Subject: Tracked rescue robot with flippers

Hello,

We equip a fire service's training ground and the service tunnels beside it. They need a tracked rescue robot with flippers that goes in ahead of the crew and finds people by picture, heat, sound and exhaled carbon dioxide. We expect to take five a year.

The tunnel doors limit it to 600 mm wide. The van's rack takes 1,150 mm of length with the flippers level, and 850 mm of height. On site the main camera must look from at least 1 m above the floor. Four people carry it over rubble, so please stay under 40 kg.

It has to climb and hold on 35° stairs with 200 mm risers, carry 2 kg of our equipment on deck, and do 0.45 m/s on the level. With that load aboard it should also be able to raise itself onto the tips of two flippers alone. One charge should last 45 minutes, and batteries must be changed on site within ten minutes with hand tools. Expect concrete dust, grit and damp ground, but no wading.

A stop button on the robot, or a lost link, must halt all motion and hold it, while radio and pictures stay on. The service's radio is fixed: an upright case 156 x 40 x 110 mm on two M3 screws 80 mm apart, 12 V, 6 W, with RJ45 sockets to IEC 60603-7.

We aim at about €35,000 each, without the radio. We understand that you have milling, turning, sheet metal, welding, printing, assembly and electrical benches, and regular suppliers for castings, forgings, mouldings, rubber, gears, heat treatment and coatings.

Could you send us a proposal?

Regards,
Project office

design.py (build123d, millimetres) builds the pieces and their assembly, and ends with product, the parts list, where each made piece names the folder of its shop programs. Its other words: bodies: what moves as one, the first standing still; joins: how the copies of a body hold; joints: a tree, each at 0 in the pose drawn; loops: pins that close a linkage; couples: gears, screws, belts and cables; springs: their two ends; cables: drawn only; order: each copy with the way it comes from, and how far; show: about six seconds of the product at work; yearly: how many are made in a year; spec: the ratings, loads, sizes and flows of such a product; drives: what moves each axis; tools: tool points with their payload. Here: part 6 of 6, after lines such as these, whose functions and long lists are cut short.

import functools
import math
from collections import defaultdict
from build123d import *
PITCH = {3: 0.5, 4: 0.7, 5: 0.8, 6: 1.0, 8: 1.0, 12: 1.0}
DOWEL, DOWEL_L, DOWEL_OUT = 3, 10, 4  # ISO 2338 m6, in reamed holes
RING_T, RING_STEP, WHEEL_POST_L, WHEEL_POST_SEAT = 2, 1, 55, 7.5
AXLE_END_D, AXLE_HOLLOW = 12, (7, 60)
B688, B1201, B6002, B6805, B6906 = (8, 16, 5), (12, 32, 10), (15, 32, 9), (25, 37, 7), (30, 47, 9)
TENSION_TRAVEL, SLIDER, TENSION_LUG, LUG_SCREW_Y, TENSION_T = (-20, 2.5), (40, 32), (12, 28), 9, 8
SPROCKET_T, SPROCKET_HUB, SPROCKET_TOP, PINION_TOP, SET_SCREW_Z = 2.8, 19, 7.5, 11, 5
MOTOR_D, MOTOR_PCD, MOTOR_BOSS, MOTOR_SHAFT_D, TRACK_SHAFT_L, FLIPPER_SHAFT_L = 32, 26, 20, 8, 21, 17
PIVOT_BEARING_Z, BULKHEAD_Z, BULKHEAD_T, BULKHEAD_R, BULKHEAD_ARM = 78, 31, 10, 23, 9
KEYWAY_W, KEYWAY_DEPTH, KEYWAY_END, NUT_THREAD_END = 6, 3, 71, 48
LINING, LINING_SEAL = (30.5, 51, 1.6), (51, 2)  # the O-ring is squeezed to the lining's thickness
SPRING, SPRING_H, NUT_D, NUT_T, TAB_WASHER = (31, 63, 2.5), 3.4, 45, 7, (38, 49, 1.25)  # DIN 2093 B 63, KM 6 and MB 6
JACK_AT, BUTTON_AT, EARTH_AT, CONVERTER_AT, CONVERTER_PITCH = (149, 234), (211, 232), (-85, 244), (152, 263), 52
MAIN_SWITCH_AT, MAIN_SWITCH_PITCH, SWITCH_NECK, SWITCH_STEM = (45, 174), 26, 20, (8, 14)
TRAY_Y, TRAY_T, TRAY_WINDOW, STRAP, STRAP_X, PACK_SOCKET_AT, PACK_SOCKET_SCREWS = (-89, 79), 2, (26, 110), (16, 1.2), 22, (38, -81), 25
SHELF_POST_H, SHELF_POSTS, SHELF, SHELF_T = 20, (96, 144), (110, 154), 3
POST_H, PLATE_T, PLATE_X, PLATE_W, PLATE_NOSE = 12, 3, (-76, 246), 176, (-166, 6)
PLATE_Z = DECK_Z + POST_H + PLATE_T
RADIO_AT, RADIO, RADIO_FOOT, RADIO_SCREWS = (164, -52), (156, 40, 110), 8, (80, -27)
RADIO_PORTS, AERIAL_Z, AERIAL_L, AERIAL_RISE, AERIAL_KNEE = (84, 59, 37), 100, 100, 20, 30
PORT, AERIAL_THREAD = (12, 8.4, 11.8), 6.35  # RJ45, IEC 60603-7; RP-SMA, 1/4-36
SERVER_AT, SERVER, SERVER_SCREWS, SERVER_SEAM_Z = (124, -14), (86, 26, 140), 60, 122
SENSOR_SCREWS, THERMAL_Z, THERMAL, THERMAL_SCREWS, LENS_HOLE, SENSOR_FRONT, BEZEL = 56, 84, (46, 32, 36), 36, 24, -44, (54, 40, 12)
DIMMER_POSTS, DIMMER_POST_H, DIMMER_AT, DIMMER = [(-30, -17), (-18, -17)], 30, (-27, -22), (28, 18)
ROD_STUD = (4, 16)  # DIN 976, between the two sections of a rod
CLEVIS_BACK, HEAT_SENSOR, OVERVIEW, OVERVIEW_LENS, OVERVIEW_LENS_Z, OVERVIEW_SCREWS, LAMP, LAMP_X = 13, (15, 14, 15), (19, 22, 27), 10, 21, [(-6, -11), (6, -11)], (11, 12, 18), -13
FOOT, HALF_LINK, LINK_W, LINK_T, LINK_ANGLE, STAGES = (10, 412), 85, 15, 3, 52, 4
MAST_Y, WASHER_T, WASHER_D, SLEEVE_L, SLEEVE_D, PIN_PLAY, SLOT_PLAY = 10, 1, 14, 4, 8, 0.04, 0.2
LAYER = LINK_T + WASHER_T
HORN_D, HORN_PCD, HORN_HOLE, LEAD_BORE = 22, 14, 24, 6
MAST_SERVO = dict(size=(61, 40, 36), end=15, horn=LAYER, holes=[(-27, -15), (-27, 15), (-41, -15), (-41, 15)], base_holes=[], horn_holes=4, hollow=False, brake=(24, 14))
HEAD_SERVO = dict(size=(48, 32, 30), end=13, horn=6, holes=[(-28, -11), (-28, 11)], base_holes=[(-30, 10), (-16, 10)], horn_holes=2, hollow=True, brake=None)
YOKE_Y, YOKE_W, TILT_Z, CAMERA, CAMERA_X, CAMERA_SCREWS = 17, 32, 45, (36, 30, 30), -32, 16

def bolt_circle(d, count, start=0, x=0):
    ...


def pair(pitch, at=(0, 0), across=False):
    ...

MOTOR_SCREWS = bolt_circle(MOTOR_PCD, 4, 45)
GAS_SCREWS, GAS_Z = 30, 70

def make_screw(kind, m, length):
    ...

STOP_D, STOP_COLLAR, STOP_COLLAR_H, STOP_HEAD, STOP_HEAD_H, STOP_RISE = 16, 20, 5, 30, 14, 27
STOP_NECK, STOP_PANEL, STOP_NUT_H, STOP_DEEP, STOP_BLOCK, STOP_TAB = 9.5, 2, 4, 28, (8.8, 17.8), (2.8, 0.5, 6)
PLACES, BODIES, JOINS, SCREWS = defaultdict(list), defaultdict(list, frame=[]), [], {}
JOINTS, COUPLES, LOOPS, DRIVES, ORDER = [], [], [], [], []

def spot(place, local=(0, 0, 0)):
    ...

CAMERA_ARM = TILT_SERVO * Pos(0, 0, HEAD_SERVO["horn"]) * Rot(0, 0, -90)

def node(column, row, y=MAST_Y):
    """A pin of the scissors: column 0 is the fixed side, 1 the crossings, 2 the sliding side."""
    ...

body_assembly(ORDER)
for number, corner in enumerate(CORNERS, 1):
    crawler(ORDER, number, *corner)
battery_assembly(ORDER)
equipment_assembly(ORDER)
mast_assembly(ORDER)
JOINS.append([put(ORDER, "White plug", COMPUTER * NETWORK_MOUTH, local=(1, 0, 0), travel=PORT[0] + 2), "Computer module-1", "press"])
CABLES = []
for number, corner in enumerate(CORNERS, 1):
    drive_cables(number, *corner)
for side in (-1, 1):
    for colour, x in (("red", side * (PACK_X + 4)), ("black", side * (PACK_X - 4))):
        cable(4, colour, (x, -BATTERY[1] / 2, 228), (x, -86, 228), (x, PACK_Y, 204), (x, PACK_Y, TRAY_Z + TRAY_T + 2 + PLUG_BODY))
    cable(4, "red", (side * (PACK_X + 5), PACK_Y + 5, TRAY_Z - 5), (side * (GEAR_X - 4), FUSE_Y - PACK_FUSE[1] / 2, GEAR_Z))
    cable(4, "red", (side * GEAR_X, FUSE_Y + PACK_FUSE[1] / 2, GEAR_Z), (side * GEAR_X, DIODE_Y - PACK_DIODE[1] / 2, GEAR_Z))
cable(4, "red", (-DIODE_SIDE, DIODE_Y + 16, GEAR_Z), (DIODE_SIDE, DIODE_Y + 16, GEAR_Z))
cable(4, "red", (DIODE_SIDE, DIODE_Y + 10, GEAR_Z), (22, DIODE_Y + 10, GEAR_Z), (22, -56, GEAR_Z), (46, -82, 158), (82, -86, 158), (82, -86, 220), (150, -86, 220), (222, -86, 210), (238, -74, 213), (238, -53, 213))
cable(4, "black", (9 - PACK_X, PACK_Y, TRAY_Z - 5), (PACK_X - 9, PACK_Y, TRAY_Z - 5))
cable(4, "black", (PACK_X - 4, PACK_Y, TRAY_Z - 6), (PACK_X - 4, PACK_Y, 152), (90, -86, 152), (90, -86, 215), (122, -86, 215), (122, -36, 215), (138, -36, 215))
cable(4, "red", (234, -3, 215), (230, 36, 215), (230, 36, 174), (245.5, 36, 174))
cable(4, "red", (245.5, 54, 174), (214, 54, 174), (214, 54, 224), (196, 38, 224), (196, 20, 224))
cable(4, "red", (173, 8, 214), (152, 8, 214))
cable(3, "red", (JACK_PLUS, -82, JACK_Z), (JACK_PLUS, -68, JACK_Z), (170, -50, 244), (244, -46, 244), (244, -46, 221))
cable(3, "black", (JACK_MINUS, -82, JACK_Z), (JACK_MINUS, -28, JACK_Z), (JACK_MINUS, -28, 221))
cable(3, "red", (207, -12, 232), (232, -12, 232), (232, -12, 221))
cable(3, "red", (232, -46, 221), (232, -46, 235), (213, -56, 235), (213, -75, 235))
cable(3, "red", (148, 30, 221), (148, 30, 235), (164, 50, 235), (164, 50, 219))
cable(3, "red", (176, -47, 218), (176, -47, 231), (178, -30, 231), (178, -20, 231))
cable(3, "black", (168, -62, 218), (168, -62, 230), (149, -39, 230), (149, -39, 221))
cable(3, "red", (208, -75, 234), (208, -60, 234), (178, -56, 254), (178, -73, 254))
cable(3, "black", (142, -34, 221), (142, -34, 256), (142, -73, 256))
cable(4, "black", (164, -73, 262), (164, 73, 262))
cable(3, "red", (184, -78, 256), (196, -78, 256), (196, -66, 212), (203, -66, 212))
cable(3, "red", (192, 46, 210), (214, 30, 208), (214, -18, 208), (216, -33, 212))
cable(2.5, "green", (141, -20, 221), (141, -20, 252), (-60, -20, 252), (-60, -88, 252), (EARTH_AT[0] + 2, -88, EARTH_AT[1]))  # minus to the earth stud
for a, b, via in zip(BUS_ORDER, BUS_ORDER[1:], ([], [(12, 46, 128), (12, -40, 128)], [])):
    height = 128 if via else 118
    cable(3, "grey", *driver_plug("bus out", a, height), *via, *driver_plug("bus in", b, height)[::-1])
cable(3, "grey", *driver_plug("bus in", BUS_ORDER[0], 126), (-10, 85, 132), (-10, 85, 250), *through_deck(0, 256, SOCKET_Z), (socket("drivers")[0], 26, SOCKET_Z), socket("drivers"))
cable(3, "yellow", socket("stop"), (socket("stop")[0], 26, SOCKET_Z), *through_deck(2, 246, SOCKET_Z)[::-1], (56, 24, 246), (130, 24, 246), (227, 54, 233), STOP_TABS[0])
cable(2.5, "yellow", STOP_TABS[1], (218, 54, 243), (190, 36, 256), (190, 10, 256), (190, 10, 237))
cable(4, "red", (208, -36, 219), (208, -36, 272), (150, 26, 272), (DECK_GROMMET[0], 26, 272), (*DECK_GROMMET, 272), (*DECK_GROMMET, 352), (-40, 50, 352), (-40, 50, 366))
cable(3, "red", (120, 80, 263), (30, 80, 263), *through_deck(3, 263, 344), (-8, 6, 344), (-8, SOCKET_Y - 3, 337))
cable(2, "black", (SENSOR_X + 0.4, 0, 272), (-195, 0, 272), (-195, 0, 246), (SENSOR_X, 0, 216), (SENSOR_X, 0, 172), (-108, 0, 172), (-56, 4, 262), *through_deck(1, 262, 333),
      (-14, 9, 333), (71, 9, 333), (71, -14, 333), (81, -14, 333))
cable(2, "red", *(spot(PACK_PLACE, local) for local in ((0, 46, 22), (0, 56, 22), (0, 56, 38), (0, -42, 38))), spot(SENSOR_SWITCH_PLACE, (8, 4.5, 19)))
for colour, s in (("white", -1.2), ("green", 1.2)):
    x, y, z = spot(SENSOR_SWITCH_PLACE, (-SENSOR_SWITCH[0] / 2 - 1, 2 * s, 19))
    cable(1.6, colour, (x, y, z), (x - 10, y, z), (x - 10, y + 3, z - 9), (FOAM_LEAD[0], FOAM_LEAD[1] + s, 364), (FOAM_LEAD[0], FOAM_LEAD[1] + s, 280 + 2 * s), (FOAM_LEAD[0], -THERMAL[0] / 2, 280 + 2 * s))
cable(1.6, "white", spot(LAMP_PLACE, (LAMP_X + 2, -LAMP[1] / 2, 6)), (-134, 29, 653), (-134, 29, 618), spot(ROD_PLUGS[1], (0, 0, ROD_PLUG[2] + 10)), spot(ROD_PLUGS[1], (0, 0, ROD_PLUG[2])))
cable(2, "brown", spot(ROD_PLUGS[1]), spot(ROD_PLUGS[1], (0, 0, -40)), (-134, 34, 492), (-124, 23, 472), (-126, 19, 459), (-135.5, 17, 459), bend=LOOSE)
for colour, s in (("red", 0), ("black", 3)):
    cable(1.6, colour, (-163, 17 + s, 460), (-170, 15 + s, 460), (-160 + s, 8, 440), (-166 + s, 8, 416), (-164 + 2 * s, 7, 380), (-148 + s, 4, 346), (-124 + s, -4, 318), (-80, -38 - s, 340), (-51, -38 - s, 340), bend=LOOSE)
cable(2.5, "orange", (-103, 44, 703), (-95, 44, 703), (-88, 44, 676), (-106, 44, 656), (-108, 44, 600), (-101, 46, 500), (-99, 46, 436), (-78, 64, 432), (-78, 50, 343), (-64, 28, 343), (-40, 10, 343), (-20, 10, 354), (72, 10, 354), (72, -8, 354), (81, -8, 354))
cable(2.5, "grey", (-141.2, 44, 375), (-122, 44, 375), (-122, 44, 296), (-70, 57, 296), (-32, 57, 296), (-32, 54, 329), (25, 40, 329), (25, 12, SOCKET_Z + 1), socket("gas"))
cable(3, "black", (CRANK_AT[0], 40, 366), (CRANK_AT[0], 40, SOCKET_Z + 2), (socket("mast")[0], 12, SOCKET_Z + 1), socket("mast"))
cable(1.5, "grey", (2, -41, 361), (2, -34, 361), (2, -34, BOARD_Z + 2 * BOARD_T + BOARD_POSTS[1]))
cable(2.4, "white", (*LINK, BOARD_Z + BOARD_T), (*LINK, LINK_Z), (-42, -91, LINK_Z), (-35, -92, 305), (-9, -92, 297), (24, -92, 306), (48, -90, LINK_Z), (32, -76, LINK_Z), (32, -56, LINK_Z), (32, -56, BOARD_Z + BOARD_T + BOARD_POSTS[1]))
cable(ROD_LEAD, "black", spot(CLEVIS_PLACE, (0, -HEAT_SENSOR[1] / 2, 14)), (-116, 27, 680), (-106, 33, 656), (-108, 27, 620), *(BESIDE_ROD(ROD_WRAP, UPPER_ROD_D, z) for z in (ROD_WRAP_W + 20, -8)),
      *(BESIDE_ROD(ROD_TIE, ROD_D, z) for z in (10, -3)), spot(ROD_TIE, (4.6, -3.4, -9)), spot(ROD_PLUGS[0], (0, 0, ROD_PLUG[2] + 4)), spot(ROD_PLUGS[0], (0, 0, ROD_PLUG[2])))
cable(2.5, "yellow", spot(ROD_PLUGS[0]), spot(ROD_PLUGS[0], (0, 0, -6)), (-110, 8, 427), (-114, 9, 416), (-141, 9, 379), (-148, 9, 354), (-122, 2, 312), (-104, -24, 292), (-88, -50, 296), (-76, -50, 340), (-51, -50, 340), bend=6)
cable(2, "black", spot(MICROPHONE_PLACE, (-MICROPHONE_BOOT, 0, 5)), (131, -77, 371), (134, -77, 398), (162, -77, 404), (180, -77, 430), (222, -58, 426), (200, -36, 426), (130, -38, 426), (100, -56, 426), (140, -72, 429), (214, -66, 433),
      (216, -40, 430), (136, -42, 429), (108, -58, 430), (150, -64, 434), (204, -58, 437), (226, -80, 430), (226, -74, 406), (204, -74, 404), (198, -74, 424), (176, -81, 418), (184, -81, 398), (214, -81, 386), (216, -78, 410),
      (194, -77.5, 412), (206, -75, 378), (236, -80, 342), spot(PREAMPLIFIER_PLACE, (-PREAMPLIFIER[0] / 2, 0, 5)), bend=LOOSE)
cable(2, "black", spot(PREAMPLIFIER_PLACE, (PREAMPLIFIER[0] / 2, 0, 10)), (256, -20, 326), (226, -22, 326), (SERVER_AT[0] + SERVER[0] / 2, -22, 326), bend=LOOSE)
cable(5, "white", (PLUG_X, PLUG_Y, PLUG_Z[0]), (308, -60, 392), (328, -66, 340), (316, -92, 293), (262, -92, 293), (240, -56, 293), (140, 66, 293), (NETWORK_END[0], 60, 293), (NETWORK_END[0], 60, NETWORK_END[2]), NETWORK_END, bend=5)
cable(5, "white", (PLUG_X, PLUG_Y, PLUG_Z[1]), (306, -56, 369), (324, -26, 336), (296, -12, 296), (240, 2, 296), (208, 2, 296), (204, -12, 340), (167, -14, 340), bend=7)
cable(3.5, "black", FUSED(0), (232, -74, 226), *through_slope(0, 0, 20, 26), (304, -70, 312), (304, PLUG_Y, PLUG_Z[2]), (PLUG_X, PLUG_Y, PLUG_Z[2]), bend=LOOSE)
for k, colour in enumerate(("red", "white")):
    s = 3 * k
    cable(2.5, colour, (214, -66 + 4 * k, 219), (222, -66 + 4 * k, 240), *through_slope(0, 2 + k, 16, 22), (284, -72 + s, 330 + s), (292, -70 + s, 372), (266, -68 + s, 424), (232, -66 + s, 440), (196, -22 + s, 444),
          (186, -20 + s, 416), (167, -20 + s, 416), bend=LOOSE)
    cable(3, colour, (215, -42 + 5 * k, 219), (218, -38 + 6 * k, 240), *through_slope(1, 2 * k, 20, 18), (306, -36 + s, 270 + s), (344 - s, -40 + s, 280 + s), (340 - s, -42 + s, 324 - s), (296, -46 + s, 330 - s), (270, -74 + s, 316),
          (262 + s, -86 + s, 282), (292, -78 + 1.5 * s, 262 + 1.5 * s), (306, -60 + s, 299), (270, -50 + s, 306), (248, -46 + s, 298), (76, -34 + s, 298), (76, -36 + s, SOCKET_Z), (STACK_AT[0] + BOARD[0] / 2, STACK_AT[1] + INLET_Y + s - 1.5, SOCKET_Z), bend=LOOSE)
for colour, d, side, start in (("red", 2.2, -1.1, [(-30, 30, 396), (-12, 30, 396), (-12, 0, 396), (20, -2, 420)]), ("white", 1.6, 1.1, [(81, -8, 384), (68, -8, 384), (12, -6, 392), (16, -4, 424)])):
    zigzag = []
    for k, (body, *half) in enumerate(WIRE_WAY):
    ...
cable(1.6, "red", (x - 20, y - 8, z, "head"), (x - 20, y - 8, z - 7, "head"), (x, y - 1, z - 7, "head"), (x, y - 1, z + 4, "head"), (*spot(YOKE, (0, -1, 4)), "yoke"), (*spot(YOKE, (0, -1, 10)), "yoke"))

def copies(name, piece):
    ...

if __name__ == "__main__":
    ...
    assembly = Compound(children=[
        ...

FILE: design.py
        *copies("Sunk screw M3x8 black", make_screw("Sunk", 3, 8)),  # Sunk screw M3x8 black
        *copies("Sunk screw M3x12 black", make_screw("Sunk", 3, 12)),  # Sunk screw M3x12 black
        *copies("Sunk screw M4x10 black", make_screw("Sunk", 4, 10)),  # Sunk screw M4x10 black
        *copies("Sunk screw M4x12 black", make_screw("Sunk", 4, 12)),  # Sunk screw M4x12 black
        *copies("Tapping screw M2.9x9.5", make_screw("Tapping", 2.9, 9.5)),  # Tapping screw M2.9x9.5
    ])


def made(material, finish, **more):
    return {"material": material, "finish": finish, **more}


def bought(what, material, finish, grams, *threads, **more):
    return {"bought": what, "material": material, "finish": finish, "grams": grams, **({"threads": [t for group in threads for t in group]} if threads else {}), **more}


def thread(m, points, z0, z1, male=False, pitch=None):
    return [{"male": male, "d": m, "pitch": pitch or PITCH[m], "from": [x, y, z0], "to": [x, y, z1]} for x, y in points]


ALU, SHEET, HARD, BLACK, BRIGHT, AXIS = "aluminium 6061-T6", "aluminium 5052-H32", "aluminium 7075-T6", "#141416 paint", "aluminium", [(0, 0)]
PROFILE, ANODISED = "aluminium 6063-T6", "#202022 anodised"
MADE = {
    "Belt": made("rubber NR", "#1c1c1c rubber"), "Band": made("stainless spring steel 301", "stainless steel", flexible=True),
    "Wheel rim": made(ALU, ANODISED), "Wheel spider": made(HARD, ANODISED),
    "Drive axle": made(HARD, "dark grey aluminium"), "Idler axle": made(HARD, "dark grey aluminium"),
    "Flanged housing": made(ALU, BRIGHT), "Drive housing": made(ALU, BRIGHT), "Idler housing": made(ALU, BRIGHT), "Setting cam": made(HARD, "black aluminium"),
    "Inner plate": made(ALU, BLACK), "Outer plate": made(ALU, BLACK), "Cross tie": made(ALU, BRIGHT), "Cross web": made(ALU, BRIGHT), "Rail foot": made(ALU, BRIGHT), "Slide rail": made("HDPE", "#e6e2d8 plastic"),
    "Tension slider": made(ALU, BRIGHT, threads=[{"male": False, "d": 4, "pitch": PITCH[4], "from": [SLIDER[0] / 2, 0, TENSION_T / 2], "to": [SLIDER[0] / 2 - 14, 0, TENSION_T / 2]}]),
    "Tension lug": made(ALU, BRIGHT), "Motor mount": made(HARD, BRIGHT), "Pinion bracket": made(HARD, BRIGHT), "Chain cover": made("acetal (POM)", "#26242a plastic"),
    "Pivot shaft": made(HARD, "dark grey aluminium", threads=thread(B6906[0], AXIS, BULKHEAD_Z, NUT_THREAD_END, True, 1.5)), "Pivot housing": made(ALU, BRIGHT),
    "Pressure disc": made("wear steel 450 HB", "grey steel"), "Spring seat": made(HARD, BRIGHT), "Worm": made("alloy steel 42CrMo4", "steel"),
    "Worm housing": made(ALU, BRIGHT), "Worm cap": made(ALU, BRIGHT), "Motor plate": made(ALU, BRIGHT), "Bulkhead": made(ALU, BRIGHT), "Gear guard": made("PETG", "black plastic"),
    "Left wall": made(ALU, BLACK), "Right wall": made(ALU, BLACK), "Side cover": made(SHEET, "#242628 paint"), "Cross bar": made(ALU, BRIGHT),
    "Deck": made(SHEET, BLACK), "Belly pan": made(SHEET, BLACK), "Battery tray": made(SHEET, BRIGHT), "Rear cover": made("PETG", "#5d8a4c plastic"),
    "Driver shelf": made(SHEET, BRIGHT), "Switch shelf": made(SHEET, BRIGHT), "Battery pad": made("foam", "dark grey foam"), "Battery cradle": made("foam", "dark grey foam"),
    "Equipment plate": made(ALU, BLACK), "Lower stack plate": made("acrylic", "#f0b010 plastic"), "Upper stack plate": made("acrylic", "#f0b010 plastic"),
    "Controller board": made("FR4", "green plastic"), "Compass cover": made("resin", "clear"),
    "Sensor housing": made("ABS", "#a4a9b4 plastic"), "Foam cap": made("foam", "white foam"), "Mast box": made("ABS", "#7d7d76 plastic"),
    "Mast rod": made(ALU, BRIGHT), "Rod cap": made(ALU, BRIGHT), "Camera post": made(ALU, BRIGHT),
    "Front link": made(HARD, BRIGHT), "Back link": made(HARD, BRIGHT), "Anchor link": made(HARD, BRIGHT), "Foot link": made(HARD, BRIGHT), "Top link": made(HARD, BRIGHT),
    "Coupler": made(HARD, BRIGHT), "Crank": made(HARD, BRIGHT),
    "Mast stand": made(SHEET, BLACK), "Head bar": made(SHEET, BRIGHT), "Head yoke": made(SHEET, BRIGHT), "Camera arm": made(ALU, BRIGHT),
    "Lead guard": made("PETG", "black plastic"), "Bulkhead tie": made(ALU, BRIGHT), "Foot pad": made("acetal (POM)", "white plastic"), "End ring": made(ALU, ANODISED),
    "Upper mast rod": made(ALU, BRIGHT), "Sensor clevis": made(PROFILE, BRIGHT), "Camera bracket": made(PROFILE, BRIGHT), "Lamp bracket": made(PROFILE, BRIGHT),
}
TRACK_MOTOR = "planetary gear motor 32 mm, 24 V 90 W, 111:1, 57 rpm, 6 N m, 10 N m peak, keyed shaft, 500 pulse encoder, power-off brake 0.1 N m"
FLIPPER_MOTOR = "planetary gear motor 32 mm, 24 V 60 W, 28:1, 250 rpm, 1.6 N m, 3.5 N m peak, keyed shaft, 500 pulse encoder, power-off brake 0.1 N m"
ENCODER, RADIO_UNIT = "magnetic encoder ring and reader 54, bore 30, absolute 14 bit, 5 V", "wireless network bridge 5 GHz with foot and clip, 12 V 6 W"
BIG_SERVO, SMALL_SERVO = "robot servo 12 V, 5 N m, 10 N m stall, serial bus, with power-off brake that holds 7 N m", "hollow-shaft robot servo 12 V, 1 N m, 2.5 N m stall, 360 deg, serial bus"
STOP, ISOLATOR, SENSOR_PACK = "emergency stop button 16 mm, 30 mm head, twist release, 1 NC", "battery main switch 48 V 60 A with key", "lithium polymer pack 11.1 V 1.3 Ah with protection and thermistor"
SET_THREAD = lambda bore: [{"male": False, "d": 3, "pitch": PITCH[3], "from": [SPROCKET_HUB / 2, 0, SET_SCREW_Z], "to": [bore / 2, 0, SET_SCREW_Z]}]
AERIAL_SOCKET = lambda x, y, z, male: [{"male": male, "d": AERIAL_THREAD, "pitch": 0.7, "from": [x, y, z], "to": [x + 6, y, z]}]
BOUGHT = {
    **{f"Bearing {number} {part}": {"bought": f"BEARING {number}"} for number in (688, 6002, 6805) for part in ("inner", "outer")},
    **{f"Bearing 1201 {part}": bought("self-aligning ball bearing 1201, 12 x 32 x 10", "bearing steel 100Cr6", "steel", grams) for part, grams in (("inner", 11), ("outer", 29))},
    "Bearing 6906 inner": bought("ball bearing 6906-2RS, 30 x 47 x 9", "bearing steel 100Cr6", "steel", 16), "Bearing 6906 outer": bought("ball bearing 6906-2RS, 30 x 47 x 9", "bearing steel 100Cr6", "steel", 32),
    "Wheel seal": bought("rotary shaft seal 17 x 32 x 7, type A, nbr", "rubber", "black rubber", 8), "Pivot seal": bought("rotary shaft seal 35 x 47 x 7, type A, nbr", "rubber", "black rubber", 12),
    "Track motor": bought(TRACK_MOTOR, "steel", "grey steel", 500, thread(3, MOTOR_SCREWS, 0, -6)), "Track motor shaft": bought(TRACK_MOTOR, "steel", "steel", 13),
    "Flipper motor": bought(FLIPPER_MOTOR, "steel", "grey steel", 450, thread(3, MOTOR_SCREWS, 0, -6)), "Flipper motor shaft": bought(FLIPPER_MOTOR, "steel", "steel", 11),
    "Axle sprocket": bought("sprocket 04C-1, 14 teeth, bore 12 with keyway", "steel C45", "steel", 22, SET_THREAD(AXLE_END_D)), "Motor sprocket": bought("sprocket 04C-1, 14 teeth, bore 8 with keyway", "steel C45", "steel", 31, SET_THREAD(MOTOR_SHAFT_D)),
    "Axle key": bought("parallel key DIN6885 A 4 x 4 x 10, steel C45", "steel C45", "bright steel", 1.15),
    "Chain": bought("roller chain 04CH-1 (25H), simplex, 48 pitches, 1 kN working load", "steel", "grey steel", 52),
    "Dowel": {"bought": f"ISO2338 {DOWEL}x{DOWEL_L}"},
    "Rod stud": {"bought": f"ROD M{ROD_STUD[0]}x{ROD_STUD[1]}", "finish": "stainless steel"},
    "Worm wheel": bought("throated worm wheel, module 2, 36 teeth, for a one-start right-hand worm of 24, bored 30 and recessed by its maker", "phosphor bronze", "bronze", 255),
    "Encoder ring": bought(ENCODER, "aluminium", "black aluminium", 38), "Encoder reader": bought(ENCODER, "PBT", "black plastic", 8),
    "Disc spring": bought("disc spring 63 x 31 x 2.5, series B, as compressed to 3.4 by 5150 N", "spring steel", "blackened steel", 46),
    "Friction lining": bought("dry friction lining for a torque limiter, 51 x 30.5 x 1.6, friction 0.35", "phenolic laminate", "#6a5a48 plastic", 4), "Lining seal": {"bought": "ORING {}x{}".format(*LINING_SEAL)},
    "Worm shim": bought("shim ring DIN 988 22 x 32 x 0.5", "steel", "steel", 1.7),
    "Ring nut": bought("ring nut KM 6, M30x1.5", "steel", "steel", 43, thread(B6906[0], AXIS, 0, NUT_T, pitch=1.5)), "Tab washer": bought("tab washer MB 6, DIN 5406", "steel", "steel", 7.8),
    "Battery": bought("lithium polymer pack 25.9 V 5 Ah with protection board, balancer, thermistor and plug", "lithium polymer", "blue plastic", 830),
    "Battery strap": bought("hook-and-loop battery strap 16 x 450", "nylon webbing", "black fabric", 4, flexible=True),
    "Load strap": bought("hook-and-loop battery strap 16 x 450", "nylon webbing", "black fabric", 4, flexible=True),
    "Pack socket": bought("keyed panel socket, 2 poles, 60 A", "PA6", "#f2d010 plastic", 5, thread(3, pair(PACK_SOCKET_SCREWS), 0, -3)), "Pack plug": bought("keyed plug, 2 poles, 60 A", "PA6", "#f2d010 plastic", 3.5),
    "Pack fuse": bought("fuse holder with a 30 A blade fuse, 32 V", "PA6", "black plastic", 7),
    "Pack diode": bought("ideal diode module for paralleling packs, 36 V 30 A, return current limited to 5 A", "aluminium", "aluminium", 15),
    "Power plug": bought("keyed latching plug, 8 poles, 9 A each", "PA6", "black plastic", 1.5), "Signal plug": bought("keyed latching plug, 4 poles, 1 A", "PA6", "white plastic", 0.4),
    "Motor driver": bought("dual motor driver 12 to 34 V, 2 x 12 A, with encoder inputs and two brake outputs, on a heat sink", "FR4 and aluminium", "green plastic", 55),
    "Terminal block": bought("distribution terminal block, 2 poles, 60 A, with four 15 A fuses and a 5 A fuse", "PA6", "grey plastic", 40), "Contactor": bought("contactor relay with changeover contact, 36 V 60 A, coil 12 V 2 W", "PBT", "black plastic", 60),
    "Fuse holder": bought("fuse holder, three ways, with 40 A, 5 A and 3 A fuses, 32 V", "PA6", "black plastic", 30), "Branch fuses": bought("fuse holder, five ways, with a 5 A, a 2 A and three 1 A fuses, 32 V", "PA6", "black plastic", 16),
    "Servo converter": bought("step-down regulator module 24 V to 12 V 8 A", "aluminium", "aluminium", 35), "Brake resistor": bought("power resistor 0.68 ohm 25 W in an aluminium case", "aluminium", "aluminium", 14),
    "Converter 12 V": bought("dc converter 24 V to 12 V 8 A", "aluminium", "aluminium", 60, thread(3, pair(CONVERTER_PITCH), 0, 6)),
    "Converter 5 V": bought("dc converter 24 V to 5 V 5 A", "aluminium", "aluminium", 55, thread(3, pair(CONVERTER_PITCH), 0, 6)),
    "Main switch": bought(ISOLATOR, "PA6", "black plastic", 55, thread(3, pair(MAIN_SWITCH_PITCH), 0, -8)), "Main switch key": bought(ISOLATOR, "PA6", "#f2d010 plastic", 6),
    "Charging socket": bought("DC barrel socket, panel 5.5 x 2.1, M8, 48 V 6 A", "PA6-GF30", "black plastic", 1.5, thread(8, AXIS, 0, -8, True)),
    "Logic switch": bought("latching push switch 12 mm, 36 V 3 A", "stainless steel", "chrome", 9, thread(12, AXIS, 0, -10, True)),
    "Stop button body": bought(STOP, "PA6", "#f2d010 plastic", 5, thread(STOP_D, AXIS, -STOP_NECK, -0.5, True, 1)), "Stop button head": bought(STOP, "PA6", "red plastic", 6),
    "Stop button nut": bought(STOP, "PA6", "grey plastic", 1.5, thread(STOP_D, AXIS, -5.9, -STOP_PANEL, pitch=1)), "Stop button contacts": bought(STOP, "PA6", "grey plastic", 5),
    "Grommet": bought("rubber grommet for a 20 mm hole, 20 x 15, 1.5 mm panel", "rubber", "black rubber", 1.9, flexible=True),
    "Pivot bush": bought("slit rubber cable grommet 10 x 11 x 6, bore 5", "rubber", "black rubber", 0.6), "Deck bush": bought("rubber cable bush for a 12 mm hole, 8 x 4", "rubber", "black rubber", 0.4),
    "Head bush": bought("rubber cable bush for a 6 mm hole, 4.4 x 3", "rubber", "black rubber", 0.1), "Housing plug": bought("rubber blanking plug for a 17 mm hole, nbr", "rubber", "black rubber", 1.4),
    "Nut M3": {"bought": "ISO10511 M3"}, "Nut M4": {"bought": "ISO4032 M4"}, "Nut M5": {"bought": "ISO7040 M5"},
    "Wheel post": bought("male-female hexagon standoff M3 x 55 + 6, 5.5 across flats, aluminium", "aluminium", ANODISED, 3.8, thread(3, AXIS, -0.75, -6, True), thread(3, AXIS, WHEEL_POST_L, WHEEL_POST_L - 8)),
    "Shelf post": bought("hexagon standoff M4 x 20, female-female, 7 across flats, aluminium", "aluminium", "aluminium", 1.7, thread(4, AXIS, 0, 9), thread(4, AXIS, SHELF_POST_H, SHELF_POST_H - 9)),
    "Deck post": bought("male-female hexagon standoff M4 x 12 + 8, 7 across flats, nickel-plated brass", "brass", "nickel", 4, thread(4, AXIS, -1.05, -8, True), thread(4, AXIS, POST_H, POST_H - 9)),
    "Lower board post": bought("male-female hexagon standoff M3 x 10 + 6, 5.5 across flats, brass", "brass", "brass", 2.2, thread(3, AXIS, -0.75, -6, True), thread(3, AXIS, 10, 4)),
    "Upper board post": bought("male-female hexagon standoff M3 x 15 + 6, 5.5 across flats, brass", "brass", "brass", 3.3, thread(3, AXIS, -0.75, -6, True), thread(3, AXIS, 15, 9)),
    "Stack spacer": bought("round spacer M3 x 45, bore 3.2, outside 8, nylon", "PA6", "white plastic", 2.2),
    "Computer module": bought("single-board computer with ethernet, 5 V 4 W", "FR4", "#b8c4bc plastic", 60), "Compass module": bought("tilt-compensated compass and inclinometer module 5 V", "FR4", "#c8b8b0 plastic", 14),
    "Radio case": bought(RADIO_UNIT, "ABS", "white plastic", 290, AERIAL_SOCKET(RADIO[0] / 2, -6, AERIAL_Z, True)), "Radio foot": bought(RADIO_UNIT, "ABS", "black plastic", 35),
    "Radio clip": bought(RADIO_UNIT, "aluminium", "aluminium", 1.9),
    "Radio aerial": bought("rod aerial 5 GHz with knuckle, RP-SMA", "ABS", "white plastic", 14, AERIAL_SOCKET(0, 0, 0, False)),
    "White plug": bought("RJ45 plug with boot", "PVC", "#f0ece0 plastic", 6), "Blue plug": bought("supply plug with boot, 12 V 3 A", "PVC", "#6aa4e0 plastic", 6),
    "Microphone": bought("microphone in a clip case, 5 V", "PC", "#58d080 plastic", 15), "Preamplifier": bought("in-line microphone preamplifier 5 V", "ABS", "black plastic", 6),
    "Video server": bought("four-channel video server 12 V 5 W", "ABS", "#3a3c40 plastic", 220, thread(3, pair(SERVER_SCREWS), 0, 7)),
    "Thermal camera": bought("thermal camera module 12 V 2 W", "aluminium", "black aluminium", 110, thread(3, pair(THERMAL_SCREWS), 0, -7)),
    "Sensor battery": bought(SENSOR_PACK, "lithium polymer", "#e4cc20 plastic", 105), "Pack tape": bought("cloth adhesive tape 56 wide", "fabric", "#8cba5c fabric", 1, flexible=True),
    "Sensor switch": bought("slide switch in a case with battery plug and 1 A fuse, 30 V 3 A", "ABS", "#d0d2d0 plastic", 6),
    "Gas sensor": bought("carbon dioxide sensor module 5 V", "ABS", "black plastic", 25, thread(3, pair(GAS_SCREWS), 0, -7)),
    "Overview camera": bought("wide-angle camera module, 12 V 1 W", "ABS", "#2a2a2c plastic", 18, thread(3, OVERVIEW_SCREWS, 0, -6)),
    "Heat sensor": bought("infrared thermometer module 5 V", "aluminium", "black aluminium", 7, thread(4, AXIS, HEAT_SENSOR[2], HEAT_SENSOR[2] - 7)),
    "Lamp": bought("LED spot lamp 3 V 0.5 W", "aluminium", "dark grey aluminium", 5, thread(3, AXIS, 0, 7)), "Lamp dimmer": bought("dimmable LED driver module 5 V, 150 mA", "FR4", "#8c6838 plastic", 6),
    "Dimmer post": bought("hexagon standoff M3 x 30, female-female, 5.5 across flats, aluminium", "aluminium", "aluminium", 1.8, thread(3, AXIS, 0, 10), thread(3, AXIS, DIMMER_POST_H, DIMMER_POST_H - 10)),
    "Rod plug": bought("in-line latching plug and socket, 4 poles, 1 A", "PA6", "white plastic", 1.4),
    "Rod tie": bought("cable tie 2.5 x 100, nylon, 80 N, black", "PA6", "black plastic", 0.2, flexible=True), "Rod wrap": bought("polyimide adhesive tape, wound", "polyimide", "#c09848 plastic", 1, flexible=True),
    "Head camera": bought("colour camera 12 V 1 W", "aluminium", "black aluminium", 50, thread(3, pair(CAMERA_SCREWS), 0, 6)),
    "Mast servo": bought(BIG_SERVO, "PA6-GF30", "black plastic", 192, thread(3, MAST_SERVO["holes"], 0, -6)), "Mast servo horn": bought(BIG_SERVO, "aluminium", "aluminium", 8, thread(3, bolt_circle(HORN_PCD, 4), LAYER, LAYER - 6)),
    "Head servo": bought(SMALL_SERVO, "PA6-GF30", "black plastic", 62, thread(3, HEAD_SERVO["holes"], 0, -6), thread(3, HEAD_SERVO["base_holes"], -HEAD_SERVO["size"][2], 6 - HEAD_SERVO["size"][2])),
    "Head servo horn": bought(SMALL_SERVO, "aluminium", "aluminium", 8, thread(3, pair(HORN_PCD), 6, 0)),
    "Short pin": bought("low-head shoulder screw 5 x 5, M4 x 3, stainless", "stainless steel", "stainless steel", 2.2, thread(4, AXIS, 0, -LINK_T, True)),
    "Middle pin": bought("low-head shoulder screw 5 x 6, M4 x 3, stainless", "stainless steel", "stainless steel", 2.4, thread(4, AXIS, 0, -LINK_T, True)),
    "Long pin": bought("low-head shoulder screw 5 x 10, M4 x 3, stainless", "stainless steel", "stainless steel", 3, thread(4, AXIS, 0, -LINK_T, True)),
    "Foot pin": bought("shoulder screw 6 x 10, M5, ISO 7379, 12.9", "alloy steel", "blackened steel", 6.2, thread(5, AXIS, 0, -9.5, True)),
    "Link washer": bought("thrust washer 5.3 x 14 x 1, acetal", "acetal (POM)", "grey plastic", 0.19), "Link sleeve": bought("round spacer M5 x 4, bore 5.2, outside 8, aluminium", "aluminium", "aluminium", 0.3),
    "Foot washer": bought("thrust washer 6.4 x 24 x 1, acetal", "acetal (POM)", "grey plastic", 0.6), "Foot spacer": bought("round spacer M6 x 4, bore 6.4, outside 24, aluminium", "aluminium", "aluminium", 4.5),
    "Wave washer": bought("wave spring washer for bearing 608, 21.6 x 17.8 x 0.3, 30 N", "spring steel", "bright steel", 0.277, flexible=True),
    "Large washer": bought("large or penny washer M6, 25 x 1.5, zinc steel", "mild steel", "zinc steel", 5.4),
    "Cable tie": bought("cable tie 2.5 x 100, nylon, 80 N", "PA6", "white plastic", 0.3, flexible=True), "Motor tie": bought("cable tie 2.5 x 160, nylon, 80 N", "PA6", "black plastic", 0.5, flexible=True),
    "Elastic band": bought("rubber band 60 x 3 x 1.5", "rubber NR", "#e89048 rubber", 1, flexible=True),
    "Drag ring": bought("felt ring 30 x 24 x 3, dense wool, self-adhesive on one face", "fabric", "#8a8a86 fabric", 0.3, flexible=True),
}
STANDARD = {"Button": "ISO7380 M", "Cap": "ISO4762 M", "Sunk": "ISO10642 M", "Set": "ISO4026 M", "Tapping": "TAPPING "}
SCREW_FINISH = {"": "stainless steel", "black": "blackened steel"}

product = {
    "name": "Four-crawler rescue robot",
    "yearly": 5,
    "pieces": {**{name: {"folder": name.lower().replace(" ", "_"), **piece} for name, piece in MADE.items()}, **BOUGHT,
               **{name: {"bought": f"{STANDARD[kind]}{m}x{length}", "finish": SCREW_FINISH[colour]} for name, (kind, m, length, colour) in SCREWS.items()}},
    "bodies": dict(BODIES),
    "joins": JOINS,
    "joints": JOINTS,
    "loops": LOOPS,
    "couples": COUPLES,
    "drives": DRIVES,
    "springs": [{"copy": "Elastic band-1", "from": ["back link 1", node(0, 2, MAST_Y - 2)], "to": ["back link 2", node(2, 2, MAST_Y - 2)]}],
    "tools": [{"on": "Equipment plate-1", "at": [80, 60, PLATE_Z], "payload_kg": 2}, {"on": "Head camera-1", "at": spot(CAMERA_ARM, (CAMERA_X, 0, 18)), "payload_kg": 0.05}],
    "cables": CABLES,
    "order": ORDER,
    "show": [
        {"move": {f"track {n}": -360 for n in range(1, 5)}, "seconds": 1.5, "steady": True},
        {"move": {"flipper 2": 60, "flipper 4": 60, "mast": -25}, "seconds": 1.2},
        {"move": {"flipper 1": 90, "flipper 3": 90, "flipper 2": 90, "flipper 4": 90, "mast": 10}, "seconds": 1.2},
        {"move": {"pan": 120, "tilt": -35}, "seconds": 1},
        {"move": {"pan": -90, "tilt": 30}, "seconds": 1},
        {"move": {**{f"flipper {n}": 0 for n in range(1, 5)}, "mast": 0, "pan": 0, "tilt": 0}, "seconds": 1.2},
    ],
    "spec": {"grams": 34200,
             "volts": 25.9, "loads": [{"joint": "flipper 1", "newton_metres": 54}, {"joint": "track 1", "newton_metres": 10}, {"on": "Equipment plate-1", "newtons": 20, "way": [0, 0, -1], "at": [80, 60, PLATE_Z]}]},
}
